We need a small exhaust fan that goes through the wall of a kitchen or bathroom and throws steam and smells outside. Our fitters are asking for one to put in flats, where people run it all evening and wipe it down with kitchen cleaner. Plan on 60,000 a year. I want it to cost us no more than about €12 to make.

The fitters core a 160 mm hole through walls 200 mm thick or more, with a grille on the outside face. Nothing may reach past the wall, even while the fan runs. Sometimes they push a 150 mm flexible hose over the back instead. Their drilling template puts four 4 mm screws on a 162 mm square, so keep that. On the room side, stay within 220 mm square and 15 mm off the wall. One person holds it up with one hand while starting the screws, so keep it under 1.5 kg. The supply is 220 V, 50 Hz, from a two-pole wall switch, and the cable comes in a groove cut to the top of the hole. The fan needs no switch of its own.

A typical kitchen is 25 m³ and we want ten air changes an hour, so 250 m³/h once installed, for no more than 50 W. When it's off, it has to close itself against draughts. It needn't be airtight. Somebody will mount it sideways, and it must still close. The standard 12 mm test finger must not reach anything that turns, and the metal you can touch must be earthed through 0.1 ohm or less. Expect condensation running down inside, so keep drips off the wiring.

The designer's answer:

**What the hole and the air demand**

The flow of 250 m³/h is 0.069 m³/s. A duct that fits the 160 mm hole and takes the 150 mm hose is 148 mm outside. With a 147 mm bore, its mean air speed is 4.1 m/s. The losses are tens of pascals, which suits an axial wheel.

The 200 mm wall limits everything behind the plate, moving parts included. The fan's weight is 13 N, with its centre about 60 mm behind the plate's face. That is a light load for four screws, so handling, stiffness and corrosion set the sheet thicknesses.

**Where the motor, wiring and damper go**

| Choice | Taken | Alternative and why it loses |
|---|---|---|
| Fan type | Axial wheel, motor behind it in the duct | A centrifugal wheel needs a scroll round it, which takes diameter the hole doesn't have |
| Housing | Pressed plate welded to a rolled duct | Drawing the tube alone needs a blank of √(148² + 4 × 148 × 159) = 341 mm, 2.3 times its diameter. One draw manages about 2, and the bottom becomes scrap |
| Wiring | Under a cap behind the motor | A box outside the duct has only (160 − 148)/2 = 6 mm |
| Damper | Two half discs on a central rod | One edge-hinged flap about 130 mm long, in the same place, would reach some 252 mm into the wall |

The open half discs reach 36 mm past the outlet, or 188 mm from the wall's surface. They need 40 mm of straight hole or hose behind the duct, so a grille at 200 mm clears them.

**Getting air past the motor**

The wheel is 139 mm across. Its tips clear the bore by 4 mm, and the welded seam by 3.4 mm. Its seven blades slope about 37° at their radial centre lines, and less toward the leading edge. With three bracket arms behind seven blades, only one blade lines up with an arm at a time.

The motor is 75 mm across and the bracket's disc 78 mm, so the disc hides almost in the motor's shadow. About 10,400 mm² stays open beside the disc and its arms. The damper's windows give about 12,600 mm². Only 2 mm behind the wiring cap, they would leave about 8,600 mm² between the cap's rear edge and the damper's lip, and the air would run there at 0.069/0.0086 = 8.0 m/s. The damper therefore sits 18 mm behind the cap, which opens that gap to about 10,500 mm². The narrowest place is then beside the bracket, at 0.069/0.0104 = 6.6 m/s, so a still longer duct would gain little.

The motor is a bought capacitor-run type rated at 40 W. A shaded-pole motor is cheaper, but gives much less shaft power for the same input, and airflow is the tightest target. The air stream cools the motor, and a thermal protector covers a stall.

**Holding a thin wheel on a shaft**

The wheel is 0.5 mm sheet. Its shaved 6 H8 hole sits on a ground 6 g6 land, which centres it within 0.015 mm, and a flat drives it. A dome nut clamps it against the shoulder. Seen from the room the wheel turns clockwise, so the thread is left-hand and starting tends to tighten it.

Each blade passes three arms per turn: 3 × 2,800/60 = 140 Hz. A pressed rib stiffens each blade's neck. I estimate that blade mode at about 170 Hz, still to be tested. The guard's four legs pass at 187 Hz, so the blade mode must stay clear of both.

**Keeping fingers out**

Eight wire rings at 8.25 mm pitch leave gaps of 6.65 mm. Four hairpin legs run on inside the smallest ring and cut the central opening to about 10 mm. The nut is nearly 12 mm behind the legs. That is too close: the test finger's tip tapers, and 12 to 13 mm of it passes a 10 mm opening. The guard sits in a 1 mm recess, so the fan stands only 10.6 mm off the wall over its screw heads.

**A damper that shuts itself**

One torsion spring serves both leaves. Its rate is Ed⁴/(64DN) = 193,000 × 0.3⁴/(64 × 3 × 19) = 0.43 N·mm/rad. Wound half a turn, it gives 1.35 N·mm with the leaves shut, so they start to open at about 7 Pa. With one leaf at 80° it gives 1.94 N·mm.

Mounted sideways, the upper leaf's weight pulls it open with about 1.6 N·mm, so the spring still wins. A shut leaf rests on the seat's lip. An open one stops against the sides of the posts that hold the rod.

**Water, cord and earth**

The cord enters through a grommet at the top. A tie holds it on the front of a bracket arm, then it dips in a drip loop and rises into the cap. One rubber seal closes the cap round its rim and the cord. The cap has no drain: with the fan sideways, a drain would lose its low point and let water reach live joints, and a drain for each side would face up on the other. The tie keeps the cord off the arm's edges and away from the leaves, and a clamp inside the cap takes any remaining pull.

The earth core has its own screw in the zinc-plated bracket. Teeth under the three duct screws' heads bite through the paint to bond the housing.

**Materials and processes at 60,000 a year**

The volume pays for press tools and moulds. The cost aim decides the housing: coated mild steel, because plate and duct are the largest sheet parts and stainless costs several times as much per kilo. Stainless is kept for the wheel, guard, rod and spring, which have no coat.

| Piece | Material | Process and what it asks |
|---|---|---|
| Wall plate | Steel DC01, 0.8 mm | Drawn, collar flanged from the centre hole; generous radii |
| Duct | Steel DC01, 0.5 mm | Pierced flat, rolled, seam welded, beaded; holes clear of seam and beads |
| Bracket | Steel DC01, 2 mm, zinc plated | Progressive die; drawn collars for threads |
| Impeller | Stainless 304, 0.5 mm | Blanked and formed, hole shaved; gentle twist |
| Guard | Stainless 304 wire, 1.6 mm | Hoops and hairpins, resistance welded; open crossings |
| Terminal cap | PP V0 | Two-plate mould; notch open to the rim |
| Damper seat | PP | Mould with four slides; 1.5 mm walls except at the screw bosses |
| Damper leaves | Aluminium 5052-H32, 0.3 mm | Progressive die; folded lugs |
| Rod, spring | Stainless 304; spring steel 301 | Headed wire; coiled wire |

A 1 mm duct would add about 290 g and take the fan to 1.64 kg, over the limit. Motor, capacitor, terminals, cord, grommet, clamp, tie and fasteners are bought, and so is the cap's seal, moulded in EPDM to our drawing.

**Order of assembly**

1. Weld nuts and duct to the plate, then powder coat the housing with its threads masked. Fit the grommet.
2. On the bench, thread the cord through the cap's seal, then build motor, seal, wiring, cap, tie and wheel onto the bracket. Run and balance the unit.
3. Slide the unit in from the room side, drawing the cord out through the grommet. Fit three screws.
4. Screw on the welded guard.
5. Join seat, leaves, spring and rod, and crimp the rod's tail. Slide the damper in from the rear and fit four screws.

**Check against the brief**

| Target | Verdict |
|---|---|
| 250 m³/h installed | Probably missed with a short or bare outlet: estimated 220 with the damper 2 mm behind the cap. About 275 with a long sleeve, before the grille's loss. The wider throat should help, but how much, and whether the wheel must change too, has to be worked out; the model has no such change to the wheel. To be tested |
| 50 W, 220 V, 50 Hz | Rated 220 V and 40 W, but the input with this wheel isn't shown: measure it at 50 Hz, and again if the wheel changes. The fan has no switch or fuse, so the wall switch needs a 3 A fuse |
| 160 mm hole | Met by the duct: 153.2 mm over screw heads. The cord can't bend in the 6 mm beside it, so the cable's groove must run on about 80 mm into the hole. Whether the fitters will cut it so is still to be asked of the buyer |
| 200 mm wall | Met: 188 mm with the leaves open |
| 150 mm flexible hose | Met if the hose runs straight for its first 40 mm behind the duct; the screw heads keep the fan out of a rigid 150 mm pipe |
| Screws on 162 mm square | Met: four 5 mm holes at that pitch |
| 220 mm square, 15 mm proud | Met: 192 mm and 10.6 mm |
| 1.5 kg | Met: 1.35 kg |
| Closes itself, also sideways | To be tested: the torques above close it, with 0.3 N·mm left for friction and the bending of the spring's legs. The legs take about 0.13 of that; if friction and the wire's tolerance can take the rest, the spring must be stronger |
| 12 mm finger | Met between the rings, but not at the centre, where the tip can touch the nut. A smaller central opening or a deeper nut is needed; then confirm with the probe |
| Earth, 0.1 ohm | To be tested |
| Drips off the wiring | To be tested in all three positions, with the cord at the top and to either side. Sideways, the drip loop loses its low point, so the cap's seal alone keeps water off live joints, and any that gets in can't drain |
| Running all evening, wiping | Winding temperature and finish to be tested |
| €12 | Open: not costed; mild steel, press tools and bought electrics serve it, but parts and labour must be added up before release |

Some weak spots stay open:

- The motor shades the middle of the duct.
- The air probably holds the leaves at only 60 to 70°, which costs flow and must be counted when the wheel is worked out.
- The damper has no gasket, and the fitter must seal the plate to the wall.
- The duct's lap is bare inside and may rust. It must be sealed, or the duct made of zinc-coated sheet.
- The bracket's flat feet pull a thin round shell slightly out of shape.
- The tie's grip needs a pull test.
- Tip speed is π × 0.139 × 2,800/60 = 20 m/s, so noise must be measured.

design.py (build123d, millimetres) builds the pieces and their assembly, and ends with product, the parts list, where each made piece names the folder of its shop programs. Its other words: bodies: what moves as one, the first standing still; joins: how the copies of a body hold; joints: a tree, each at 0 in the pose drawn; holds_by: the pair that keeps a setting, or hand, or load; flexible: thin and springy; stops: copies that meet at the end of a range; springs: their two ends; cables: drawn only; order: each copy with the way it comes from, and how far; show: about six seconds of the product at work; stands: false if it is held, hung or bolted down; mounted: what a wall, door or bench holds; set: formed after fitting; yearly: how many are made in a year; spec: the ratings, loads, sizes and flows of such a product; tolerances: datums, sizes and fits that matter, by piece.

FILE: design.py
"""Through-wall exhaust fan, 150 mm, 220 V, 40 W, with a butterfly backdraft damper."""
from math import acos, atan2, cos, degrees, hypot, pi, radians, sin, sqrt, tan

from build123d import *


# Fan frame: z runs along the duct toward the room, from 0 at the plate's face; y is up; angles count from x.

# Wall plate
PLATE, PLATE_CORNER, RIM, DRAW_R = 192, 9, 7, 2.4
PLATE_T = 0.8
MOUNT_PITCH, MOUNT_HOLE, DIMPLE_D, DIMPLE_FLOOR, DIMPLE_DEPTH = 162, 5, 11, 7, 2
RECESS_R, RECESS_DEPTH, RECESS_SLOPE, EAR_R = 82, 1, 2.5, 7
COLLAR_END, COLLAR_PLAY = 11, 0.2  # the collar round the duct's mouth
M3_CLEAR, M4_CLEAR, M4_COARSE, REAR_CLEAR = 3.4, 4.5, 4.8, 4.2
WELD_NUT, WELD_NUT_H = 7, 3.5  # DIN 928 M4

# Duct: spigot for 150 mm flexible hose, 150 over the beads; the screw heads stand too proud for a rigid pipe
DUCT_R, DUCT_END = 74, 159
DUCT_T = 0.5
BORE_R = DUCT_R - DUCT_T
DUCT_START, FLARE = RECESS_DEPTH + DRAW_R, 50  # from here the mouth is flared over the collar's radius
DUCT_EDGE = DUCT_START - DRAW_R * sin(radians(FLARE))
BEADS, BEAD_W, BEAD_H = (63, 142), 7, 1
SEAM_AT, LAP, JOGGLE_R, JOGGLE_LAND = 171, 5, 10, 0.6  # the inner edge is bent in and lies flat under the outer one
LAP_R = BORE_R - DUCT_T - 0.12  # the weld wheels close this gap
JOGGLE = degrees(acos((LAP_R - JOGGLE_R) / hypot(BORE_R - JOGGLE_R, JOGGLE_LAND)) + atan2(JOGGLE_LAND, BORE_R - JOGGLE_R))
JOGGLE_RUN = LAP / 2 + (BORE_R - JOGGLE_R) * sin(radians(JOGGLE)) - JOGGLE_LAND * cos(radians(JOGGLE))
SHELL_ARC = 360 - JOGGLE + degrees(LAP / 2 / BORE_R)
CORD_AT, CORD_DEPTH, CORD_D, GROMMET_HOLE, GROMMET_GROOVE = 103, 80, 5.5, 11, 0.8
FOOT_ANGLES, FOOT_DEPTH = (0, 120, 240), 80.5
REAR_ANGLES, REAR_DEPTH = (0, 90, 180, 270), 151

# Guard
WIRE, RING_FIRST, RING_PITCH = 1.6, 10.5, 8.25
GUARD_ANGLES, GUARD_SCREW_R = (45, 135, 225, 315), 84
LEG_START, LEG_END, LEG_BEND, LEG_CHAMFER = 4.5, 86, 3, 0.3  # the legs run on inside the innermost ring, to keep a 12 mm finger out
LEG_Z = WIRE / 2 - RECESS_DEPTH
RING_Z = LEG_Z + WIRE - 0.02  # the welds sink in a little

BLADES, FAN_R, FAN_T, FAN_DEPTH, FAN_AT = 7, 69.5, 0.5, 27.5, 36
HUB_R, HUB_BEAD_R, HUB_BEAD_W, HUB_BEAD_H = 30, 22.5, 7, 1.2
ROOT, TWIST_RUN, CAMBER = 27.5, 11, 0.014
PITCH = 0.75  # a blade falls by PITCH * y + CAMBER * y * y across its width
BLADE_HALF_W = 38
RIB_END, RIB_W, RIB_H, RIB_RISE, RIB_FADE = 44, 8, 1.2, 4, 8  # a pressed rib stiffens each blade's neck
LEADING_EDGE = [(30.5, -7), (36.5, -5.5), (45, -8.5), (54, -16), (60.5, -25.5)]
TRAILING_EDGE = [(61, 12.5), (52, 13), (44, 11), (35, 7.5), (30.5, 8.5)]
TIP_ANGLES = (-22.5, 5)
SHAFT_D, SHAFT_THREAD, SHAFT_FLAT, SHAFT_NOSE = 8, 6, 2.2, 10.5
SPIGOT_L, SPIGOT_PLAY = 2.5, 0.01  # a plain ground land before the thread centres the impeller
WASHER_T, SPRING_WASHER_T, NUT_DEPTH = 1.6, 0.7, 7.2

# Motor unit: motor, wiring and cap on the bracket
# Its frame is the fan's, turned so that the cord rises into the cap from a drip loop.
UNIT_TURN = 30
ARM_ANGLES = [a - UNIT_TURN for a in FOOT_ANGLES]
BRACKET_T, BRACKET_DEPTH, BRACKET_R, BRACKET_BEND = 2, 88, 39, 1.5
ARM_ROOT_W, FOOT_W, FOOT_H, FOOT_R, FOOT_CORNER = 26, 12, 14.5, 73.1, 2
COLLAR_H = {3: 1.4, 4: 1.7}  # by thread size
BRACKET_BACK = -BRACKET_DEPTH - BRACKET_T
CLAMP_AT, EARTH_AT, CAPACITOR_AT, STRIP_AT, LEADS_AT, LEADS_HOLE = (-31, 0), (27, 5), (0, 4), (0, -15.5), (26, -8), 10
POLE_PITCH, STRIP_W, STRIP_H = 10, 17, 13
POLES = (-POLE_PITCH, 0, POLE_PITCH)
STRIP_SCREWS = [(STRIP_AT[0] + side * POLE_PITCH / 2, STRIP_AT[1]) for side in (-1, 1)]
CLAMP_PITCH, CLAMP_W, CLAMP_EAR, CLAMP_GRIP, CORD_LIFT = 18, 8, 3, 4.5, 4
CLAMP_SCREWS = [(CLAMP_AT[0], CLAMP_AT[1] + side * CLAMP_PITCH / 2) for side in (-1, 1)]
TIE_AT, TIE_HOLE, TIE_W, TIE_LIFT = (0, 55), 4.8, 3.6, 5  # the cord is tied to the front of the arm beside the grommet
LUG_T, LUG_REACH, STAR_T = 0.8, 13, 0.5
CAPACITOR, CAPACITOR_LUG, CAPACITOR_LUG_T = (32, 22, 12), 6, 2
CAP_H, CAP_T, CAP_DRAFT, CAP_EDGE = 18, 1.5, 3, 3
CAP_SCREW_R, CAP_EAR_W, CAP_EAR_T = 45, 11, 3
SEAL_T, SEAL_W, SEAL_NECK, SEAL_LIP, SEAL_PLAY = 1, 2, 2, 1.5, 0.2  # the rubber under the cap's rim and round the cord, as the cap presses it

# Motor
MOTOR_D, MOTOR_L, MOTOR_PITCH, MOTOR_POST, MOTOR_NOSE, MOTOR_BUSH, MOTOR_TAP = 75, 42, 42, 6, 7, 4, 10
MOTOR_SCREWS = [(x * MOTOR_PITCH / 2, y * MOTOR_PITCH / 2) for x in (-1, 1) for y in (-1, 1)]
SHOULDER = BRACKET_DEPTH - FAN_DEPTH - WASHER_T

# Damper: the fan's air opens two leaves from 7 Pa on; a spring shuts them whichever way up the fan is mounted
# Open, they reach 36 past the outlet, as a butterfly damper's do: the wall's sleeve or the hose runs straight for FLAP_ROOM.
# Its frame: y along the pivot rod, z toward the outlet.
PIVOT_DEPTH, SEAT, OPEN, FLAP_ROOM = 131, 3.3, 80, 40  # 18 between cap and seat give the air as much room as beside the bracket
SEAT_T, SEAT_R, SEAT_END, SEAT_DRAFT, SEAT_BEND = 1.5, 73.3, 26, 1, 0.8
SEAT_BORE, SEAT_WINDOW, SEAT_BAR = 66, 126, 6
SEAT_FLAT, SEAT_FLAT_AT = 72.4, 170
SEAT_SCREW, SEAT_PILOT = REAR_DEPTH - PIVOT_DEPTH, 2.7
POST_R, POST_W = 66.5, 8  # at the rod's depth
ROD_D, ROD_L, ROD_HOLE, ROD_HEAD, ROD_HEAD_H, ROD_CRIMP, ROD_CRIMP_T = 2, 140.5, 2.2, 3.5, 1, 3, 1
ROD_TOP = POST_R + SEAT_T + ROD_HEAD_H
LEAF_T, LEAF_R, LEAF_REACH, LEAF_GAP, LEAF_BEND, LEAF_DROP = 0.3, 69, 65, 0.4, 0.5, 3
SHUT = round(degrees((SEAT - LEAF_DROP) / LEAF_R), 2)  # a shut leaf lands on its outer edge; its heel stays clear of the seat
LUG_OUTER, LUG_INNER, LUG_W, LUG_EYE = 66.1, 65.5, 5.5, 2.1
NOTCH_Y, NOTCH_X = 64.2, 7  # open, the corner of this notch meets the post's side
SPRING_WIRE, SPRING_R, SPRING_TURNS, SPRING_PITCH = 0.3, 1.5, 19, 0.35
SPRING_LEG, SPRING_HOOK_R, SPRING_HOOK, SPRING_LEAN, SPRING_PRELOAD, HOOK_HOLE = 20, 0.6, 1.5, 3 + SHUT, 180, 1
SPRING_HALF = SPRING_PITCH * (SPRING_TURNS - SPRING_LEAN / 180) / 2
HOOK_AT = (SPRING_LEG + SPRING_HOOK_R / 2, -SPRING_HALF)

UP = (Align.CENTER, Align.CENTER, Align.MIN)
DOWN = (Align.CENTER, Align.CENTER, Align.MAX)


def polar(r, angle):
    return r * cos(radians(angle)), r * sin(radians(angle))


def radial(r, angle, z):
    """A place on a round wall, with its z pointing outward."""
    return Rot(0, 0, angle) * Pos(r, 0, z) * Rot(0, 90, 0)


def bead(middle, width, height):
    """Four tangent arcs from (0, middle - width / 2) along y, rising by height in x."""
    with BuildLine() as line:
        at, way = (0, middle - width / 2), (0, 1)
        for step, rise in ((-1, 0.5), (0, 1), (1, 0.5), (2, 0)):
            arc = TangentArc(at, (rise * height, middle + step * width / 4), tangent=way)
            at, way = arc @ 1, arc % 1
    return line.line


def plate_form():
    """The solid behind the plate's face, as deep as the collar."""
    with BuildPart() as form:
        with BuildSketch():
            RectangleRounded(PLATE, PLATE, PLATE_CORNER)
        extrude(amount=-COLLAR_END)
        fillet(form.edges().group_by(Axis.Z)[-1], DRAW_R)
        for z, grow in ((-RECESS_DEPTH, 0), (0, RECESS_SLOPE)):
            with BuildSketch(Plane.XY.offset(z)) as recess:
                Circle(RECESS_R + grow)
                with Locations([polar(GUARD_SCREW_R, a) for a in GUARD_ANGLES]):
                    Circle(EAR_R + grow)
                fillet([v for v in recess.vertices() if abs(v.Y) > EAR_R and abs(hypot(v.X, v.Y) - RECESS_R - grow) < 0.01], EAR_R - grow)
        loft(ruled=True, mode=Mode.SUBTRACT)
        with Locations((0, 0, -DIMPLE_DEPTH / 2)), GridLocations(MOUNT_PITCH, MOUNT_PITCH, 2, 2):
            Cone(DIMPLE_FLOOR / 2, DIMPLE_D / 2, DIMPLE_DEPTH, mode=Mode.SUBTRACT)
        fillet(form.edges(Select.LAST).filter_by(GeomType.CIRCLE), 2 * PLATE_T)
        Hole(DUCT_R + COLLAR_PLAY)
        fillet(form.edges(Select.LAST).filter_by(GeomType.CIRCLE).sort_by(Axis.Z)[-1], DRAW_R)
    return form.part


def make_wall_plate():
    """Turned-back rim, a pressed ring with an ear for each guard screw, and four dimpled holes."""
    with BuildPart() as plate:
        add(plate_form())
        offset(amount=-PLATE_T, openings=plate.faces().sort_by(Axis.Z)[0])
        with BuildSketch(Plane.XY.offset(-RIM)):
            Rectangle(2 * PLATE, 2 * PLATE)
            Circle(RECESS_R, mode=Mode.SUBTRACT)
        extrude(amount=-COLLAR_END, mode=Mode.SUBTRACT)
        with GridLocations(MOUNT_PITCH, MOUNT_PITCH, 2, 2):
            Hole(MOUNT_HOLE / 2)
        with Locations([polar(GUARD_SCREW_R, a) for a in GUARD_ANGLES]):
            Hole(M4_CLEAR / 2)
    return plate.part


DUCT_HOLES = [(CORD_AT, CORD_DEPTH, GROMMET_HOLE), *((a, FOOT_DEPTH, M4_COARSE) for a in FOOT_ANGLES), *((a, REAR_DEPTH, REAR_CLEAR) for a in REAR_ANGLES)]


def make_duct(swaged=True):
    """Rolled shell with a seam-welded lap and two beads. Once it stands in the collar, its mouth is flared."""
    beads = BEADS if swaged else ()
    with BuildPart() as duct:
        with BuildLine() as girth:
            lap = PolarLine(Vector(LAP_R, LAP / 2).rotate(Axis.Z, SEAM_AT), JOGGLE_RUN, SEAM_AT - 90)
            step = JernArc(lap @ 1, lap % 1, JOGGLE_R, -JOGGLE)
            land = PolarLine(step @ 1, JOGGLE_LAND, direction=step % 1)
            JernArc(land @ 1, land % 1, BORE_R, -SHELL_ARC)
        with BuildSketch(Plane.XZ):
            with BuildLine():
                stops = [DUCT_START, *(b + side * BEAD_W / 2 for b in beads for side in (-1, 1)), DUCT_END]
                mouth = []
                for x in (BORE_R, DUCT_R):
                    for a, b in zip(stops[::2], stops[1::2]):
                        Line((x, -a), (x, -b))
                    for b in beads:
                        add(Pos(x, 0) * bead(-b, BEAD_W, BEAD_H))
                    lip = JernArc((x, -DUCT_START), (0, 1), DRAW_R, -FLARE) if swaged else Line((x, -DUCT_START), (x, -DUCT_EDGE))
                    mouth.append(lip @ 1)
                Line(*mouth)
                Line((BORE_R, -DUCT_END), (DUCT_R, -DUCT_END))
            make_face()
        sweep(path=girth.line)
        for angle, depth, d in DUCT_HOLES:
            with Locations(radial(BORE_R, angle, -depth)):
                Cylinder(d / 2, 4, mode=Mode.SUBTRACT)
    return duct.part


def make_guard_ring(number):
    """A butt-welded hoop; number 1 is the innermost."""
    with BuildPart() as ring:
        Torus(RING_FIRST + (number - 1) * RING_PITCH, WIRE / 2)
    return ring.part


def make_guard_leg():
    with BuildPart() as leg:
        with BuildLine() as path:
            out = Line((LEG_START, -LEG_BEND), (LEG_END, -LEG_BEND))
            loop = JernArc(out @ 1, out % 1, LEG_BEND, 180)
            Line(loop @ 1, (LEG_START, LEG_BEND))
        with BuildSketch(Plane(out @ 0, z_dir=out % 0)):
            Circle(WIRE / 2)
        sweep(path=path.line)
        chamfer([edge for end in leg.faces().filter_by(GeomType.PLANE) for edge in end.edges()], LEG_CHAMFER)
    return leg.part


def ease(share):
    return (1 - cos(pi * min(max(share, 0), 1))) / 2


def blade_height(x, y):
    """A blade's rear face: it leaves the hub flat at x = ROOT, then twists, with a rib along its neck."""
    rib = ease((x - ROOT) / RIB_RISE) * ease((RIB_END - x) / RIB_FADE) * ease(1 - 2 * abs(y) / RIB_W)
    return RIB_H * rib - ease((x - ROOT) / TWIST_RUN) * (PITCH * y + CAMBER * y * y)


def blade_sheet():
    """The twisted, cambered sheet that one blade is cut from."""
    half = [*(RIB_W * k / 6 for k in range(1, 6)), *(BLADE_HALF_W * k / 4 for k in range(1, 5))]
    across, step = sorted([0, *half, *(-y for y in half)]), 0.001
    with BuildPart() as sheet:
        for stations in ([ROOT + (RIB_END - ROOT) * k / 12 for k in range(13)], [RIB_END, FAN_R + 6]):
            for x in stations:
                back, front = [], []
                for y in across:
                    z = blade_height(x, y)
                    slopes = ((near - z) / step for near in (blade_height(x + step, y), blade_height(x, y + step)))
                    back.append((y, z))
                    front.append((y, z + FAN_T * hypot(1, *slopes)))
                with BuildSketch(Plane.YZ.offset(x)):
                    with BuildLine():
                        for side in (back, front):
                            add(Edge.make_spline(side, parameters=across))
                        Line(back[0], front[0])
                        Line(back[-1], front[-1])
                    make_face()
            loft()
    return sheet.part


def blade_outline():
    root = sqrt(HUB_R**2 - ROOT**2)
    with BuildSketch() as outline:
        with BuildLine():
            rim = CenterArc((0, 0), FAN_R, TIP_ANGLES[0], TIP_ANGLES[1] - TIP_ANGLES[0])
            leading = Spline((ROOT, -root), *LEADING_EDGE)
            Spline(leading @ 1, rim @ 0, tangents=(leading % 1, rim % 0), tangent_scalars=(2, 2))
            trailing = Spline(*TRAILING_EDGE, (ROOT, root))
            Spline(rim @ 1, trailing @ 0, tangents=(rim % 1, trailing % 0))
            Line((ROOT, root), (ROOT, -root))
        make_face()
    return outline.sketch


def hub_sheet(radius=HUB_R):
    """The beaded hub, with a flat for each blade."""
    with BuildPart() as hub:
        with BuildSketch(Plane.XZ):
            with BuildLine():
                for z in (0, FAN_T):
                    Line((0, z), (HUB_BEAD_R - HUB_BEAD_W / 2, z))
                    add(Pos(0, z) * Rot(0, 0, 90) * bead(-HUB_BEAD_R, HUB_BEAD_W, HUB_BEAD_H))
                    Line((HUB_BEAD_R + HUB_BEAD_W / 2, z), (radius, z))
                for x in (0, radius):
                    Line((x, 0), (x, FAN_T))
            make_face()
        revolve()
        with BuildSketch():
            RegularPolygon(ROOT, BLADES, major_radius=False, rotation=180 / BLADES)
        extrude(amount=2 * HUB_BEAD_H, both=True, mode=Mode.INTERSECT)
    return hub.part


def shaft_section(under=0):
    with BuildSketch() as section:
        Circle(SHAFT_THREAD / 2 - under)
        with Locations((SHAFT_FLAT - under, 0)):
            Rectangle(SHAFT_D, SHAFT_D, align=(Align.MIN, Align.CENTER), mode=Mode.SUBTRACT)
    return section.sketch


def make_impeller():
    """Seven sickle blades and their hub, pressed from one piece of bright-annealed sheet."""
    with BuildPart() as blade:
        add(blade_sheet())
        extrude(blade_outline(), amount=BLADE_HALF_W, both=True, mode=Mode.INTERSECT)
    with BuildPart() as impeller:
        add(hub_sheet())
        with PolarLocations(0, BLADES):
            add(blade.part)
        extrude(shaft_section(), amount=2 * FAN_T, both=True, mode=Mode.SUBTRACT)  # shaved to fit the shaft's land and flat
    return impeller.part


CAP_SCREWS = [polar(CAP_SCREW_R, a) for a in ARM_ANGLES]
BRACKET_TAPS = [*((at, 4) for at in (*CLAMP_SCREWS, *CAP_SCREWS, EARTH_AT, CAPACITOR_AT)), *((at, 3) for at in STRIP_SCREWS)]
ARM_END = FOOT_R - BRACKET_T - BRACKET_BEND


def bracket_outline(reach):
    """The spider with straight feet that end at the radius reach."""
    with BuildSketch() as outline:
        Circle(BRACKET_R)
        half = [(BRACKET_R - 5, ARM_ROOT_W / 2), (ARM_END - 2, FOOT_W / 2), (reach, FOOT_W / 2)]
        with Locations([Rot(0, 0, a) for a in ARM_ANGLES]):
            Polygon(*((x, -y) for x, y in half), *half[::-1], align=None)
        fillet([v for v in outline.vertices() if abs(hypot(v.X, v.Y) - BRACKET_R) < 0.01], 6)
    return outline.sketch


def make_bracket():
    """Three-armed spider with tapped collars and its rear face on z = 0."""
    screw = BRACKET_DEPTH + BRACKET_T - FOOT_DEPTH
    with BuildPart() as foot:
        with BuildSketch(Plane.XZ):
            with BuildLine():
                FilletPolyline((ARM_END - 1, BRACKET_T / 2), (FOOT_R - BRACKET_T / 2, BRACKET_T / 2), (FOOT_R - BRACKET_T / 2, FOOT_H + BRACKET_T), radius=BRACKET_BEND + BRACKET_T / 2)
            trace(line_width=BRACKET_T)
        extrude(amount=FOOT_W / 2, both=True)
        fillet(foot.edges().filter_by(Axis.X).group_by(Axis.Z)[-1], FOOT_CORNER)
        with Locations(radial(FOOT_R - BRACKET_T, 0, screw)):
            Cylinder((4 + BRACKET_T) / 2, 2 * COLLAR_H[4])
            Cylinder(2, 4 * BRACKET_T, mode=Mode.SUBTRACT)
    with BuildPart() as bracket:
        extrude(bracket_outline(ARM_END), amount=BRACKET_T)
        with Locations([Rot(0, 0, a) for a in ARM_ANGLES]):
            add(foot.part)
        for at, d in BRACKET_TAPS:
            with Locations((*at, BRACKET_T)):
                Cylinder((d + BRACKET_T) / 2, 2 * COLLAR_H[d])
                Hole(d / 2)
        with Locations(MOTOR_SCREWS):
            Hole(M4_CLEAR / 2)
        with Locations(LEADS_AT):
            Hole(LEADS_HOLE / 2)
        with Locations(TIE_AT):
            Hole(TIE_HOLE / 2)
    return bracket.part


def cap_form(inset):
    """The solid within the cap's outer face (inset 0) or inner face (inset CAP_T)."""
    with BuildPart() as form:
        with BuildSketch():
            Circle(BRACKET_R - inset)
        extrude(amount=CAP_H - inset, taper=CAP_DRAFT)
        fillet(form.edges().sort_by(Axis.Z)[-1], CAP_EDGE - inset)
    return form.part


def cord_notch(lip=0):
    """The notch in the cap's wall, which the seal's neck fills round the cord; with lip, the neck's wider end behind the wall."""
    width, height = CORD_D + 2 * (SEAL_NECK + lip), CORD_LIFT + CORD_D / 2 + SEAL_NECK + lip
    with BuildPart() as form:
        with BuildSketch(Plane.YZ.offset(BRACKET_R - CAP_T - SEAL_W)) as notch:
            Trapezoid(width + 2 * height * tan(radians(CAP_DRAFT)), height, 90 - CAP_DRAFT, align=(Align.CENTER, Align.MIN))
            fillet(notch.vertices().group_by(Axis.Y)[-1], 0.45 * width)
        extrude(amount=2 * CAP_T + SEAL_W)
    return form.part


def make_terminal_cap():
    """Shuts terminals, capacitor, earth screw and cord clamp in against the bracket's disc."""
    with BuildPart() as cap:
        add(cap_form(0))
        with BuildSketch(), Locations([Rot(0, 0, 180 - a) for a in ARM_ANGLES]):
            SlotCenterPoint((BRACKET_R, 0), (CAP_SCREW_R, 0), CAP_EAR_W)
            with Locations((CAP_SCREW_R, 0)):
                Circle(M4_CLEAR / 2, mode=Mode.SUBTRACT)
        extrude(amount=CAP_EAR_T)
        add(cap_form(CAP_T), mode=Mode.SUBTRACT)
        Cylinder(BRACKET_R + SEAL_PLAY, SEAL_T, align=UP, mode=Mode.SUBTRACT)  # the ears rest on the bracket, the rim on the seal
        add(cord_notch(), mode=Mode.SUBTRACT)
    return cap.part

def seat_form(inset):
    """The solid within the seat's outer face (inset 0) or inner face (inset SEAT_T). A flat clears the duct's lap.
    Four posts, hollow from outside, take the rear screws; two of them carry the rod and stop the leaves."""
    floor, top = inset - SEAT - SEAT_T, SEAT_SCREW + (POST_W / 2 if inset else -POST_W / 2)
    grow = inset - SEAT_T - floor * tan(radians(SEAT_DRAFT))
    with BuildPart() as form:
        with BuildSketch(Plane.XY.offset(SEAT_END)):
            Circle(SEAT_R - inset)
            with Locations(Rot(0, 0, 180 - SEAT_FLAT_AT) * Pos(SEAT_FLAT - inset, 0)):
                Rectangle(SEAT_R, SEAT_R, align=(Align.MIN, Align.CENTER), mode=Mode.SUBTRACT)
        extrude(amount=floor - SEAT_END, taper=SEAT_DRAFT)
        with BuildSketch(Plane.XY.offset(floor)), Locations([Rot(0, 0, a) * Pos(POST_R - grow, 0) for a in REAR_ANGLES]):
            Rectangle(2 * POST_W, POST_W + 2 * grow, align=(Align.MIN, Align.CENTER))
        extrude(amount=top - floor, taper=SEAT_DRAFT, mode=Mode.SUBTRACT)
        fillet(form.edges(Select.NEW) + form.edges().group_by(Axis.Z)[0], SEAT_BEND)
    return form.part


def seat_windows():
    with BuildSketch(Plane.XY.offset(-SEAT - SEAT_T)) as windows:
        Circle(SEAT_BORE)
        Rectangle(SEAT_WINDOW, SEAT_WINDOW, mode=Mode.INTERSECT)
        Rectangle(SEAT_BAR, 2 * SEAT_R, mode=Mode.SUBTRACT)
        fillet(windows.vertices(), 3)
    return extrude(windows.sketch, amount=SEAT_T)


SEAT_HOLES = [*((a, SEAT_SCREW, SEAT_PILOT) for a in REAR_ANGLES), *((a, 0, ROD_HOLE) for a in (90, 270))]

def make_damper_seat():
    """Moulded ring with two windows that the leaves shut."""
    with BuildPart() as seat:
        add(seat_form(0))
        add(seat_form(SEAT_T), mode=Mode.SUBTRACT)
        add(seat_windows(), mode=Mode.SUBTRACT)
        for angle, z, d in SEAT_HOLES:
            with Locations(radial(POST_R, angle, z)):
                Cylinder(d / 2, 2 * POST_W, mode=Mode.SUBTRACT)
    return seat.part


def leaf_outline():
    with BuildSketch() as outline:
        Circle(LEAF_R)
        with Locations((LEAF_GAP, 0)):
            Rectangle(LEAF_REACH - LEAF_GAP, 2 * LEAF_R, align=(Align.MIN, Align.CENTER), mode=Mode.INTERSECT)
        with GridLocations(0, 2 * LEAF_R, 1, 2):
            RectangleRounded(2 * NOTCH_X, 2 * (LEAF_R - NOTCH_Y), 0.5, mode=Mode.SUBTRACT)
    return outline.sketch


def lug_outline():
    """A hinge lug above its bend, with the eye round the rod."""
    foot = LEAF_T + LEAF_BEND - LEAF_DROP
    with BuildSketch() as lug:
        Polygon((LEAF_GAP, foot), (LUG_W, foot), (LUG_W, 0), (LEAF_GAP, LUG_EYE / 2), align=None)
        Circle(LUG_EYE)
    return lug.sketch


def make_damper_leaf():
    """Half disc with two staggered lugs, so that two like leaves nest on one rod."""
    with BuildPart() as leaf:
        extrude(Pos(0, 0, -LEAF_DROP) * leaf_outline(), amount=LEAF_T)
        with BuildSketch(Plane.YZ.offset(LEAF_GAP)):
            with BuildLine():
                low, left, right = LEAF_T / 2 - LEAF_DROP, LEAF_T / 2 - LUG_INNER, LUG_OUTER - LEAF_T / 2
                FilletPolyline((left, 0), (left, low), (right, low), (right, 0), radius=LEAF_BEND + LEAF_T / 2)
            trace(line_width=LEAF_T)
        extrude(amount=LUG_W - LEAF_GAP)
        for y in (LUG_OUTER, LEAF_T - LUG_INNER):
            extrude(Plane.XZ.offset(-y) * lug_outline(), amount=LEAF_T, dir=(0, -1, 0))
        Cylinder(ROD_HOLE / 2, 2 * LEAF_R, rotation=(90, 0, 0), mode=Mode.SUBTRACT)
        with Locations(HOOK_AT):
            Hole(HOOK_HOLE / 2, depth=2 * LEAF_DROP)
    return leaf.part


def make_damper_rod(crimped=True):
    """Pivot rod: it hangs by its head, and its tail is crimped flat behind the lower post."""
    with BuildPart() as rod:
        Cylinder(ROD_HEAD / 2, ROD_HEAD_H, align=DOWN)
        Cylinder(ROD_D / 2, ROD_L - ROD_CRIMP * crimped, align=DOWN)
        if crimped:
            with Locations((0, 0, -ROD_L)):
                Box(pi * ROD_D**2 / 4 / ROD_CRIMP_T, ROD_CRIMP_T, ROD_CRIMP, align=UP)
        else:
            chamfer(rod.edges().sort_by(Axis.Z)[0], 0.3)
    return rod.part


def spring_path():
    """The wire's centre line: coils about z, legs toward x and -x, hooks toward -y."""
    with BuildLine() as path:
        coils = Helix(SPRING_PITCH, 2 * SPRING_HALF, SPRING_R, mode=Mode.PRIVATE)
        coils = Pos(0, 0, -SPRING_HALF) * Rot(0, 0, SPRING_LEAN - 90) * coils
        add(coils)
        for at, side in ((coils @ 0, -1), (coils @ 1, 1)):
            way, down = (Vector(side * x, y) for x, y in (polar(1, -SPRING_LEAN), polar(1, -SPRING_LEAN - 90)))
            leg = Line(at, at + way * SPRING_LEG)
            hook = TangentArc(leg @ 1, leg @ 1 + (way + down) * SPRING_HOOK_R, tangent=way)
            Line(hook @ 1, hook @ 1 + down * SPRING_HOOK)
    return path.wire()


def make_damper_spring():
    """Torsion spring, hooked through both leaves and wound up by SPRING_PRELOAD degrees when they are shut."""
    path = spring_path()
    with BuildPart() as spring:
        with BuildSketch(Plane(path @ 0, z_dir=path % 0)):
            Circle(SPRING_WIRE / 2)
        sweep(path=path)
    return spring.part


# Bought parts
def make_motor():
    """Capacitor-run motor with four tapped posts and a lead bush whose shoulder shuts the bracket's hole."""
    with BuildPart() as motor:
        with Locations((0, 0, MOTOR_POST)):
            Cylinder(MOTOR_D / 2, MOTOR_L, align=UP)
        fillet(motor.edges().filter_by(GeomType.CIRCLE), 3)
        with Locations((0, 0, MOTOR_POST - 1)):
            Cylinder(14, 1 + MOTOR_L + MOTOR_NOSE, align=UP)
        with Locations(MOTOR_SCREWS):
            Cylinder(4.5, MOTOR_POST, align=UP)
            Cylinder(2, MOTOR_TAP, align=UP, mode=Mode.SUBTRACT)
        with Locations(LEADS_AT):
            Cylinder(LEADS_HOLE / 2 + 1, MOTOR_POST, align=UP)
            Cylinder(LEADS_HOLE / 2 - 1, MOTOR_BUSH, align=DOWN)
        with Locations((0, 0, MOTOR_POST)):
            Cylinder(SHAFT_D / 2 + 0.03, SHOULDER, align=UP, mode=Mode.SUBTRACT)
    return motor.part


def make_motor_shaft():
    with BuildPart() as shaft:
        with Locations((0, 0, MOTOR_POST + 0.1)):
            Cylinder(SHAFT_D / 2, SHOULDER - MOTOR_POST - 0.1, align=UP)
        extrude(Pos(0, 0, SHOULDER) * shaft_section(SPIGOT_PLAY), amount=SPIGOT_L)
        extrude(Pos(0, 0, SHOULDER + SPIGOT_L) * shaft_section(), amount=SHAFT_NOSE - SPIGOT_L)
    return shaft.part


def make_screw(d, length, head_d, head_h, rim, flange=None):
    """Cross-recess screw with a domed head; flange is (diameter, thickness)."""
    with BuildPart() as screw:
        with BuildSketch(Plane.XZ):
            with BuildLine():
                Polyline((0, head_h), (0, -length), (0.4 * d, -length), (d / 2, 0.1 * d - length), (d / 2, 0), (head_d / 2, 0), (head_d / 2, rim))
                TangentArc((0, head_h), (head_d / 2, rim), tangent=(1, 0))
            make_face()
        revolve()
        if flange:
            Cylinder(flange[0] / 2, flange[1], align=UP)
        for turn in (0, 90):
            with BuildSketch(Plane.XZ.rotated((0, 0, turn))):
                Polygon((-0.6 * d, head_h), (-0.2 * d, head_h - d / 2), (0.2 * d, head_h - d / 2), (0.6 * d, head_h), align=None)
            extrude(amount=d / 8, both=True, mode=Mode.SUBTRACT)
    return screw.part


def make_washer(bore, d, thickness):
    with BuildPart() as washer:
        Cylinder(d / 2, thickness, align=UP)
        Hole(bore / 2)
    return washer.part


def make_weld_nut():
    with BuildPart() as nut:
        with BuildSketch():
            Rectangle(WELD_NUT, WELD_NUT)
            Circle(2, mode=Mode.SUBTRACT)
        extrude(amount=WELD_NUT_H)
    return nut.part


def make_dome_nut():
    with BuildPart() as nut:
        with BuildSketch():
            RegularPolygon(5, 6, major_radius=False)
        extrude(amount=4.8)
        Cylinder(4.75, 12, align=UP)
        fillet(nut.edges().sort_by(Axis.Z)[-1], 4.7)
        Cylinder(SHAFT_THREAD / 2, NUT_DEPTH, align=UP, mode=Mode.SUBTRACT)
    return nut.part


def make_grommet():
    """z = 0 is the middle of its groove."""
    with BuildPart() as grommet:
        Cylinder(6.75, 4.5)
        Hole(CORD_D / 2 + 0.25)
        fillet(grommet.edges().filter_by(GeomType.CIRCLE), 1.7)
        add(Pos(0, 0, -GROMMET_GROOVE / 2) * make_washer(GROMMET_HOLE, 20, GROMMET_GROOVE), mode=Mode.SUBTRACT)
    return grommet.part


def make_cap_seal():
    """Ring under the terminal cap's rim, with a neck round the cord and a lip that holds the neck behind the cap's wall."""
    with BuildPart() as lip:
        add(cord_notch(SEAL_LIP))
        add(cap_form(CAP_T), mode=Mode.INTERSECT)
    with BuildPart() as seal:
        Cylinder(BRACKET_R + 1, SEAL_T, align=UP)
        Cylinder(BRACKET_R - SEAL_W, SEAL_T, align=UP, mode=Mode.SUBTRACT)
        add(cord_notch())
        add(cap_form(0), mode=Mode.INTERSECT)
        add(lip.part)
        with Locations((BRACKET_R, 0, CORD_LIFT)):
            Cylinder(CORD_D / 2, 20, rotation=(0, 90, 0), mode=Mode.SUBTRACT)
    return seal.part


def make_cord_clamp():
    """Nylon saddle and liner, which two screws draw together to squeeze the cord's sheath down to CLAMP_GRIP."""
    with BuildPart() as clamp:
        with BuildSketch():
            SlotCenterToCenter(CLAMP_PITCH, CLAMP_W)
            with GridLocations(CLAMP_PITCH, 0, 2, 1):
                Circle(M4_CLEAR / 2, mode=Mode.SUBTRACT)
        extrude(amount=CLAMP_EAR)
        Box(CORD_D + 4, CLAMP_W, 2 * CORD_LIFT, align=UP)
        fillet(clamp.edges().filter_by(Axis.Y).group_by(Axis.Z)[-1], 3)
        with BuildSketch(Plane.XZ), Locations((0, CORD_LIFT)):
            SlotOverall(CORD_D + 0.5, CLAMP_GRIP)
        extrude(amount=CLAMP_W, both=True, mode=Mode.SUBTRACT)
    return clamp.part


def make_cord_tie():
    """Push-mount tie, drawn tight on the cord and cut off; its arrowhead snaps through the sheet under z = 0."""
    with BuildPart() as tie:
        Box(10, 6, 2, align=UP)
        with BuildSketch(Plane.YZ), Locations((0, TIE_LIFT)):
            Circle(CORD_D / 2 + 1)
            Circle(CORD_D / 2, mode=Mode.SUBTRACT)
        extrude(amount=TIE_W / 2, both=True)
        with BuildSketch(Plane.XZ):
            half = [(0.5, 0), (0.5, -7), (1.3, -1), (2, -1), (2, -BRACKET_T), (2.8, -BRACKET_T), (1.7, -3), (1, -9)]
            Polygon(*half, *((-x, z) for x, z in half[::-1]), align=None)
        extrude(amount=1, both=True)
    return tie.part


def make_earth_lug():
    """Crimped ring terminal."""
    with BuildPart() as lug:
        with BuildSketch():
            Circle(4)
            Rectangle(3.4, LUG_REACH, align=(Align.CENTER, Align.MIN))
            Circle(2.15, mode=Mode.SUBTRACT)
        extrude(amount=LUG_T)
        with BuildSketch(Plane.XZ.offset(-LUG_REACH)):
            with Locations((0, 1.8)):
                Circle(1.75)
        extrude(amount=6)
    return lug.part


def make_capacitor():
    """Film block with a fixing lug, whose hole is the origin."""
    with BuildPart() as capacitor:
        with Locations((0, CAPACITOR_LUG)):
            Box(*CAPACITOR, align=(Align.CENTER, Align.MIN, Align.MIN))
        fillet(capacitor.edges().filter_by(Axis.Y), 1)
        with BuildSketch():
            SlotCenterPoint((0, CAPACITOR_LUG), (0, 0), 9)
            Circle(M4_CLEAR / 2, mode=Mode.SUBTRACT)
        extrude(amount=CAPACITOR_LUG_T)
    return capacitor.part


def make_terminal():
    """One brass pole of the strip, with a wire hole and a clamping screw at each end."""
    with BuildPart() as terminal:
        Box(4, STRIP_W - 4, 5)
        with GridLocations(0, STRIP_W / 2, 1, 2):
            Cylinder(1.6, 4.5, align=UP)
        Cylinder(1.2, STRIP_W, rotation=(90, 0, 0), mode=Mode.SUBTRACT)
    return terminal.part


def make_terminal_strip():
    """Nylon body for three poles: live, neutral and the auxiliary winding."""
    with BuildPart() as strip:
        Box(len(POLES) * POLE_PITCH, STRIP_W, STRIP_H, align=UP)
        with GridLocations(POLE_PITCH, 0, 2, 1):
            Hole(M3_CLEAR / 2)
        with Locations([(x, 0, STRIP_H / 2) for x in POLES]):
            Box(4, STRIP_W, 5, mode=Mode.SUBTRACT)
            with GridLocations(0, STRIP_W / 2, 1, 2):
                Cylinder(1.6, STRIP_H, align=UP, mode=Mode.SUBTRACT)
    return strip.part


FAN = Plane((0, 0, PLATE / 2), x_dir=(0, 1, 0), z_dir=(1, 0, 0)).location
UNIT = FAN * Rot(0, 0, UNIT_TURN)
DAMPER = FAN * Pos(0, 0, -PIVOT_DEPTH) * Rot(0, 180, 0)
LEAVES = [DAMPER * Rot(0, 0, a) * Rot(0, SHUT, 0) for a in (0, 180)]


def behind(at, lift=0):
    """A place on the bracket's rear face, with its z toward the outlet."""
    return UNIT * Pos(*at, BRACKET_BACK - lift) * Rot(0, 180, 0)


def on_shaft(z):
    return FAN * Pos(0, 0, z - FAN_DEPTH) * Rot(0, 0, FAN_AT)


if __name__ == "__main__":
    leg, leaf, weld_nut, terminal = make_guard_leg(), make_damper_leaf(), make_weld_nut(), make_terminal()
    guard_screw = make_screw(4, 6, 8.6, 3, 0.8, flange=(10, 0.7))
    bracket_screw = make_screw(4, 6, 9, 2.3, 0.5)
    rear_screw = make_screw(3.5, 8, 7, 2.6, 1.2)
    m4_screw, m3_screw = make_screw(4, 8, 8, 3.1, 1.6), make_screw(3, 16, 5.6, 2.4, 1.3)
    washer, star = make_washer(6.4, 12, WASHER_T), make_washer(4.3, 8, STAR_T)
    rings = FAN * Pos(0, 0, RING_Z)
    assembly = Compound(children=[
        FAN * make_wall_plate(),  # Wall plate-1
        FAN * make_duct(),  # Duct-1
        *[FAN * Pos(*polar(GUARD_SCREW_R, a), -RECESS_DEPTH - PLATE_T) * Rot(0, 180, a) * weld_nut for a in GUARD_ANGLES],  # Weld nut
        UNIT * Pos(0, 0, BRACKET_BACK) * make_bracket(),  # Bracket-1
        *[FAN * radial(DUCT_R, a, -FOOT_DEPTH) * bracket_screw for a in FOOT_ANGLES],  # Bracket screw
        UNIT * Pos(0, 0, -BRACKET_DEPTH) * make_motor(),  # Motor-1
        on_shaft(FAN_DEPTH - BRACKET_DEPTH) * make_motor_shaft(),  # Motor shaft-1
        *[behind(at) * star for at in (*MOTOR_SCREWS, EARTH_AT)],  # Toothed washer
        *[behind(at, STAR_T) * m4_screw for at in MOTOR_SCREWS],  # Motor screw
        on_shaft(-WASHER_T) * washer,  # Hub washer-1
        on_shaft(0) * make_impeller(),  # Impeller-1
        on_shaft(FAN_T) * washer,  # Hub washer-2
        on_shaft(FAN_T + WASHER_T) * make_washer(6.4, 10, SPRING_WASHER_T),  # Spring washer-1
        on_shaft(FAN_T + WASHER_T + SPRING_WASHER_T) * make_dome_nut(),  # Dome nut-1
        *[FAN * Pos(0, 0, LEG_Z) * Rot(0, 0, a) * leg for a in GUARD_ANGLES],  # Guard leg
        rings * make_guard_ring(1),  # Guard ring A-1
        rings * make_guard_ring(2),  # Guard ring B-1
        rings * make_guard_ring(3),  # Guard ring C-1
        rings * make_guard_ring(4),  # Guard ring D-1
        rings * make_guard_ring(5),  # Guard ring E-1
        rings * make_guard_ring(6),  # Guard ring F-1
        rings * make_guard_ring(7),  # Guard ring G-1
        rings * make_guard_ring(8),  # Guard ring H-1
        *[FAN * Pos(*polar(GUARD_SCREW_R, a), LEG_Z + WIRE / 2) * guard_screw for a in GUARD_ANGLES],  # Guard screw
        FAN * radial(DUCT_R - DUCT_T / 2, CORD_AT, -CORD_DEPTH) * make_grommet(),  # Grommet-1
        behind(CLAMP_AT) * Rot(0, 0, 90) * make_cord_clamp(),  # Cord clamp-1
        behind(CAPACITOR_AT) * make_capacitor(),  # Capacitor-1
        *[behind(at, lift) * m4_screw for at, lift in (*((at, CLAMP_EAR) for at in CLAMP_SCREWS), (CAPACITOR_AT, CAPACITOR_LUG_T))],  # Fixing screw
        behind(STRIP_AT) * make_terminal_strip(),  # Terminal strip-1
        *[behind((STRIP_AT[0] + x, STRIP_AT[1]), STRIP_H / 2) * terminal for x in POLES],  # Terminal
        *[behind(at, STRIP_H) * m3_screw for at in STRIP_SCREWS],  # Terminal strip screw
        behind(EARTH_AT, STAR_T) * Rot(0, 0, -90) * make_earth_lug(),  # Earth lug-1
        behind(EARTH_AT, STAR_T + LUG_T) * m4_screw,  # Earth screw-1
        behind((0, 0)) * make_cap_seal(),  # Cap seal-1
        behind((0, 0)) * make_terminal_cap(),  # Terminal cap-1
        *[behind(at, CAP_EAR_T) * m4_screw for at in CAP_SCREWS],  # Fixing screw
        UNIT * Pos(*TIE_AT, -BRACKET_DEPTH) * make_cord_tie(),  # Cord tie-1
        DAMPER * make_damper_seat(),  # Damper seat-1
        *[place * leaf for place in LEAVES],  # Damper leaf
        DAMPER * Pos(0, ROD_TOP) * Rot(-90, 0, 0) * make_damper_rod(),  # Damper rod-1
        DAMPER * Rot(90, 0, 0) * make_damper_spring(),  # Damper spring-1
        *[FAN * radial(DUCT_R, a, -REAR_DEPTH) * rear_screw for a in REAR_ANGLES],  # Rear screw
    ])


def spot(place, *at):
    return [round(v, 2) for v in (place * Pos(*at)).position]


def copies(name, count):
    return [f"{name}-{k + 1}" for k in range(count)]


def cable(d, colour, *through):
    return {"d": d, "finish": f"{colour} plastic", "through": [["housing", at, way] for at, way in through]}


def rear(x, y, lift):
    return spot(UNIT, x, y, BRACKET_BACK - lift)


def pole(number, side):
    """The wire entry of a terminal: side 1 is the upper row, -1 the lower."""
    return rear(STRIP_AT[0] + POLES[number - 1], STRIP_AT[1] + side * (STRIP_W / 2 - 3), STRIP_H / 2)


def outward(angle):
    return [0, *(round(v, 3) for v in polar(1, angle))]


FRONT, BACK, RISE, FALL, LEFT, RIGHT = [1, 0, 0], [-1, 0, 0], [0, 0, 1], [0, 0, -1], [0, -1, 0], [0, 1, 0]
ALONG, UPWARD, AGAINST, DOWNWARD = (outward(UNIT_TURN + a) for a in (0, 90, 180, 270))  # in the motor unit's frame
RING_NAMES = [f"Guard ring {letter}" for letter in "ABCDEFGH"]
LEGS, PLATE_NUTS, FIXING_SCREWS = copies("Guard leg", 4), copies("Weld nut", 4), copies("Fixing screw", 6)
SHEATH_END = rear(CLAMP_AT[0] + 12, CLAMP_AT[1], STRIP_H / 2)
MOTOR_LEADS = [rear(LEADS_AT[0] + x, LEADS_AT[1], MOTOR_BUSH - BRACKET_T) for x in (2, 0, -2)]
CAPACITOR_LEADS = [rear(CAPACITOR_AT[0] + x, CAPACITOR_AT[1] + CAPACITOR_LUG, CAPACITOR[2] - 3) for x in (10, -10)]
M4X6 = {"material": "cold-heading steel C10C", "threads": [{"male": True, "d": 4, "pitch": 0.7, "from": [0, 0, 0], "to": [0, 0, -6]}]}
MOTOR = "capacitor-run induction motor 220 V 40 W 2800 rpm, clockwise, with ball bearings, thermal protector and left-hand M6 shaft end behind a ground 6 g6 land"
STRIP = "terminal strip 3 poles 10 A 450 V"
WHITE, BRIGHT = "#f2f2f4 paint", "polished stainless steel"

product = {
    "name": "Through-wall exhaust fan 150 mm",
    "yearly": 60000,
    "pieces": {
        "Wall plate": {"folder": "wall_plate", "material": "steel DC01", "finish": WHITE},
        "Duct": {"folder": "duct", "material": "steel DC01", "finish": WHITE, "set": True},
        "Bracket": {"folder": "bracket", "material": "steel DC01", "finish": "zinc steel"},
        "Terminal cap": {"folder": "terminal_cap", "material": "PP V0", "finish": "black plastic"},
        "Impeller": {"folder": "impeller", "material": "stainless steel 304", "finish": BRIGHT},
        "Guard leg": {"folder": "guard_leg", "material": "stainless steel 304", "finish": BRIGHT},
        **{name: {"folder": name.lower().replace(" ", "_"), "material": "stainless steel 304", "finish": BRIGHT} for name in RING_NAMES},
        "Damper seat": {"folder": "damper_seat", "material": "PP", "finish": "white plastic"},
        "Damper leaf": {"folder": "damper_leaf", "material": "aluminium 5052-H32", "finish": "aluminium"},
        "Damper rod": {"folder": "damper_rod", "material": "stainless steel 304", "finish": "stainless steel", "set": True},
        "Damper spring": {"folder": "damper_spring", "material": "stainless spring steel 301", "finish": "stainless steel", "flexible": True},
        "Motor": {"bought": MOTOR, "material": "steel", "finish": "dark grey paint", "grams": 540,
                  "threads": [{"male": False, "d": 4, "pitch": 0.7, "from": [*at, 0], "to": [*at, MOTOR_TAP]} for at in MOTOR_SCREWS]},
        "Motor shaft": {"bought": MOTOR, "material": "steel C45", "finish": "steel", "grams": 23,  # the rotor's core is weighed with the motor
                        "threads": [{"male": True, "d": SHAFT_THREAD, "pitch": 1, "left": True, "from": [0, 0, SHOULDER + SPIGOT_L], "to": [0, 0, SHOULDER + SHAFT_NOSE]}]},
        "Capacitor": {"bought": "motor run capacitor CBB61 1.5 uF 450 V, fail-safe class S3", "material": "PBT-GF30 V0", "finish": "black plastic", "grams": 14},
        "Terminal strip": {"bought": STRIP, "material": "PA6 V0", "finish": "white plastic", "grams": 5},
        "Terminal": {"bought": STRIP, "material": "brass C360", "finish": "brass", "grams": 2},
        "Earth lug": {"bought": "ring terminal M4 for 0.5 to 1.5 mm2", "material": "copper", "finish": "tin", "grams": 1},
        "Toothed washer": {"bought": "toothed lock washer DIN 6797 M4", "material": "spring steel", "finish": "zinc steel", "grams": 0.2},

        "Cord clamp": {"bought": "saddle cord clamp for 5 to 7 mm cord, two screws", "material": "PA6", "finish": "white plastic", "grams": 1},  # two halves, drawn shut as one
        "Cord tie": {"bought": "push-mount cable tie 3.6 wide, heat-stabilised, arrowhead for a 4.8 hole in 2 mm sheet", "material": "PA6", "finish": "black plastic", "grams": 0.5, "flexible": True},
        "Grommet": {"bought": "cable grommet 6 x 11", "material": "rubber EPDM", "finish": "black rubber", "grams": 0.5},
        "Cap seal": {"bought": "terminal cap seal, EPDM 60 Shore A, moulded to drawing", "material": "rubber EPDM", "finish": "black rubber", "grams": 1},
        # Weld nuts are bought bare, and turn white with the plate
        "Weld nut": {"bought": "square weld nut DIN 928 M4", "material": "cold-heading steel C10C", "finish": WHITE, "grams": 1,
                     "threads": [{"male": False, "d": 4, "pitch": 0.7, "from": [0, 0, 0], "to": [0, 0, WELD_NUT_H]}]},
        "Guard screw": {"bought": "washer head screw DIN 967 M4x6 with locking patch", "finish": "chrome", **M4X6},
        # Its teeth bite through the duct's coat and bond the housing to the bracket's earth screw
        "Bracket screw": {"bought": "truss head screw M4x6, zinc plated, with locking teeth under its white head", "finish": WHITE, **M4X6},
        "Rear screw": {"bought": "pan head thread-forming screw for plastics 3.5x8, blunt tip", "material": "case-hardening steel 16MnCr5", "finish": "zinc steel",
                       "threads": [{"male": True, "d": 3.5, "pitch": -1.3, "from": [0, 0, 0], "to": [0, 0, -8]}]},
        "Motor screw": {"bought": "ISO7045 M4x8"},
        "Fixing screw": {"bought": "ISO7045 M4x8"},  # set with thread lock, since it clamps plastic
        "Earth screw": {"bought": "ISO7045 M4x8"},
        "Terminal strip screw": {"bought": "ISO7045 M3x16"},  # set with thread lock, since it clamps plastic
        "Hub washer": {"bought": "ISO7089 M6"},
        # 0.9 high when free and pressed flat by the nut: it keeps the hub clamped as the faces settle
        "Spring washer": {"bought": "ribbed conical lock washer S6, 6.4 x 10 x 0.7", "material": "stainless spring steel 301", "finish": "stainless steel"},
        "Dome nut": {"bought": "dome nut DIN 1587 M6 left-hand thread, with locking patch", "material": "cold-heading steel C10C", "finish": "zinc steel",
                     "threads": [{"male": False, "d": SHAFT_THREAD, "pitch": 1, "left": True, "from": [0, 0, 0], "to": [0, 0, NUT_DEPTH]}]},
    },
    "bodies": {
        "housing": ["Wall plate-1", "Duct-1"],
        "rotor": ["Motor shaft-1", "Impeller-1", "Dome nut-1", *copies("Hub washer", 2), "Spring washer-1"],
        "left leaf": ["Damper leaf-1"],
        "right leaf": ["Damper leaf-2"],
    },
    "joins": [
        ["Duct-1", "Wall plate-1", "weld"],  # in a jig that pins the cord's hole, the flare closes the collar's play and spot welds fix it
        *[[nut, "Wall plate-1", "weld"] for nut in PLATE_NUTS],  # projection welds
        *[[f"{ring}-1", leg, "weld"] for ring in RING_NAMES for leg in LEGS],  # resistance welds at the crossings
        ["Grommet-1", "Duct-1", "snap"],
        ["Cord tie-1", "Bracket-1", "snap"],
        ["Damper rod-1", "Damper seat-1", "stake"],
    ],

    "joints": [
        {"name": "spin", "type": "hinge", "on": "housing", "moves": "rotor", "at": spot(FAN, 0, 0, -FAN_DEPTH), "axis": BACK},
        {"name": "left flap", "type": "hinge", "on": "housing", "moves": "left leaf", "at": spot(DAMPER, 0, 0, 0), "axis": FALL, "range": [0, OPEN], "holds_by": "load"},
        {"name": "right flap", "type": "hinge", "on": "housing", "moves": "right leaf", "at": spot(DAMPER, 0, 0, 0), "axis": RISE, "range": [0, OPEN], "holds_by": "load"},
    ],
    "stops": [{"joint": joint, "at": at, "between": [leaf, "Damper seat-1"]}
              for joint, leaf in (("left flap", "Damper leaf-1"), ("right flap", "Damper leaf-2")) for at in (0, OPEN)],
    "springs": [{"copy": "Damper spring-1", "from": ["left leaf", spot(LEAVES[0], *HOOK_AT, -LEAF_DROP)], "to": ["right leaf", spot(LEAVES[1], *HOOK_AT, -LEAF_DROP)]}],
    "cables": [
        # The fan has no fuse or switch of its own: it is wired to a two-pole wall switch with a 3 A fuse
        # The three-core cord runs through the grommet and the tie, round a drip loop and up into the cap and its clamp; its tail is cut short
        # The tie fixes the loop's length, and keeps it off the arm's edges and away from the damper's leaves
        cable(CORD_D, "black", ([-74, 82, 20], RISE), ([-74, 80, 110], [0, -0.2, 1]), ([-74, 58, 160], [0, -0.4, 1]), ([-74, 43, 171], [0, -1, 0.3]), ([-75, -7, 178], [-0.1, -1, 0]),
              (spot(FAN, *polar(DUCT_R, CORD_AT), -CORD_DEPTH), outward(CORD_AT + 180)), (spot(UNIT, *TIE_AT, TIE_LIFT - BRACKET_DEPTH), AGAINST),
              (rear(-43, 44, -4), outward(247)), (rear(-63, 16, 2), DOWNWARD), (rear(-BRACKET_R - 8, 0, CORD_LIFT), ALONG), (rear(*CLAMP_AT, CORD_LIFT), ALONG), (SHEATH_END, ALONG)),
        # Live to pole 1, neutral to pole 2, earth to its own screw
        cable(1.8, "brown", (SHEATH_END, ALONG), (rear(-13, -1, 7), ALONG), (pole(1, 1), DOWNWARD)),
        cable(1.8, "blue", (SHEATH_END, ALONG), (rear(-6, 0, 7), ALONG), (pole(2, 1), DOWNWARD)),
        cable(1.8, "green", (SHEATH_END, ALONG), (rear(0, 7, 9), ALONG), (rear(EARTH_AT[0] - LUG_REACH, EARTH_AT[1], STAR_T + 1.8), ALONG)),  # green and yellow
        # Motor: protector and common end to pole 1, main winding to pole 2, auxiliary winding to pole 3
        *[cable(1.5, colour, (start, BACK), (rear(20 - k, -23, 11 - 2 * k), outward(UNIT_TURN + 240)), (rear(POLES[k] + 4, k - 30, 11 - 2 * k), AGAINST), (pole(k + 1, -1), UPWARD))
          for k, (colour, start) in enumerate(zip(("brown", "blue", "black"), MOTOR_LEADS))],
        # Capacitor: between the auxiliary winding and neutral
        cable(1.5, "red", (CAPACITOR_LEADS[0], DOWNWARD), (pole(3, 1), DOWNWARD)),
        cable(1.5, "red", (CAPACITOR_LEADS[1], DOWNWARD), (rear(-4, 1, 10), ALONG), (pole(2, 1), DOWNWARD)),
    ],
    "order": [
        {"put": ["Wall plate-1"]},
        {"put": PLATE_NUTS, "from": BACK, "travel": 20},
        {"put": ["Duct-1"], "from": BACK, "travel": 20},
        {"put": ["Grommet-1"], "from": outward(CORD_AT), "travel": 10},
        {"group": "motor unit", "steps": [  # wired, run and balanced to G6.3 on the bench
            {"put": ["Bracket-1"]},
            {"put": ["Motor-1", "Motor shaft-1"], "from": FRONT, "travel": 30},
            {"put": copies("Toothed washer", 5), "from": BACK, "travel": 10},
            {"put": copies("Motor screw", 4), "from": BACK, "travel": 20},
            {"put": ["Terminal strip-1", *copies("Terminal", 3)], "from": BACK, "travel": 20},
            {"put": ["Cap seal-1"], "from": BACK, "travel": 20},  # the cord is threaded through its neck first
            {"put": ["Cord clamp-1", "Capacitor-1"], "from": BACK, "travel": 20},
            {"put": ["Earth lug-1"], "from": BACK, "travel": 20},  # cord and leads are wired with this step and the next
            {"put": ["Earth screw-1", *FIXING_SCREWS[:3], *copies("Terminal strip screw", 2)], "from": BACK, "travel": 30},
            {"put": ["Terminal cap-1"], "from": BACK, "travel": 20},
            {"put": FIXING_SCREWS[3:], "from": BACK, "travel": 30},
            {"put": ["Cord tie-1"], "from": FRONT, "travel": 15},  # drawn tight with 110 mm of cord between it and the cap
            *[{"put": [copy], "from": FRONT, "travel": 30} for copy in ("Hub washer-1", "Impeller-1", "Hub washer-2", "Spring washer-1", "Dome nut-1")]]},
        {"put": ["@motor unit"], "from": FRONT, "travel": 115},  # the feet's round heels lead into the flared mouth, and the cord is drawn out through the grommet
        *[{"put": [screw], "from": outward(a), "travel": 10} for screw, a in zip(copies("Bracket screw", 3), FOOT_ANGLES)],
        {"group": "guard", "steps": [{"put": LEGS}, {"put": [f"{ring}-1" for ring in RING_NAMES], "from": FRONT, "travel": 10}]},
        {"put": ["@guard"], "from": FRONT, "travel": 10},
        {"put": copies("Guard screw", 4), "from": FRONT, "travel": 15},
        {"group": "damper", "steps": [
            {"put": ["Damper seat-1"]},
            {"group": "leaves", "steps": [{"put": ["Damper leaf-1"]}, {"put": ["Damper leaf-2"], "from": RIGHT, "travel": 10}]},
            {"put": ["@leaves"], "from": BACK, "travel": 35},  # the posts line their lugs up with the rod's holes
            {"put": ["Damper spring-1"], "from": BACK, "travel": 35},  # pushed down, its legs spread
            {"put": ["Damper rod-1"], "from": RISE, "travel": 150}]},
        {"put": ["@damper"], "from": BACK, "travel": 35},
        *[{"put": [screw], "from": outward(a), "travel": 10} for screw, a in zip(copies("Rear screw", 4), REAR_ANGLES)],
    ],
    "show": [
        {"move": {"spin": 540, "left flap": OPEN, "right flap": OPEN}, "seconds": 1.5},
        {"move": {"spin": 2340}, "seconds": 3, "steady": True},
        {"move": {"spin": 2880, "left flap": 0, "right flap": 0}, "seconds": 1.5},
    ],
    "tolerances": {"Impeller": {"features": [{"at": [-SHAFT_THREAD / 2, 0, FAN_T / 2], "size": "H8"}]}},
    "stands": False,
    "mounted": ["Wall plate-1"],
    "spec": {"volts": 220, "watts": 40, "rpm": 2800, "size": [DUCT_END + 4, PLATE, PLATE], "clear_behind": FLAP_ROOM, "grams": 1350, "mates": [["Wall plate-1", f"holes {MOUNT_PITCH}"]],
             # Shut, the damper stops a draught but is not airtight: about 2% of its windows' area stays open
             "flows": [{"of": "air", "in": spot(FAN, 0, -55, -6), "out": spot(FAN, 35, 0, -DUCT_END + 4),
                        "open": {"left flap": OPEN, "right flap": OPEN}, "shut": {"left flap": 0, "right flap": 0}}]},
}
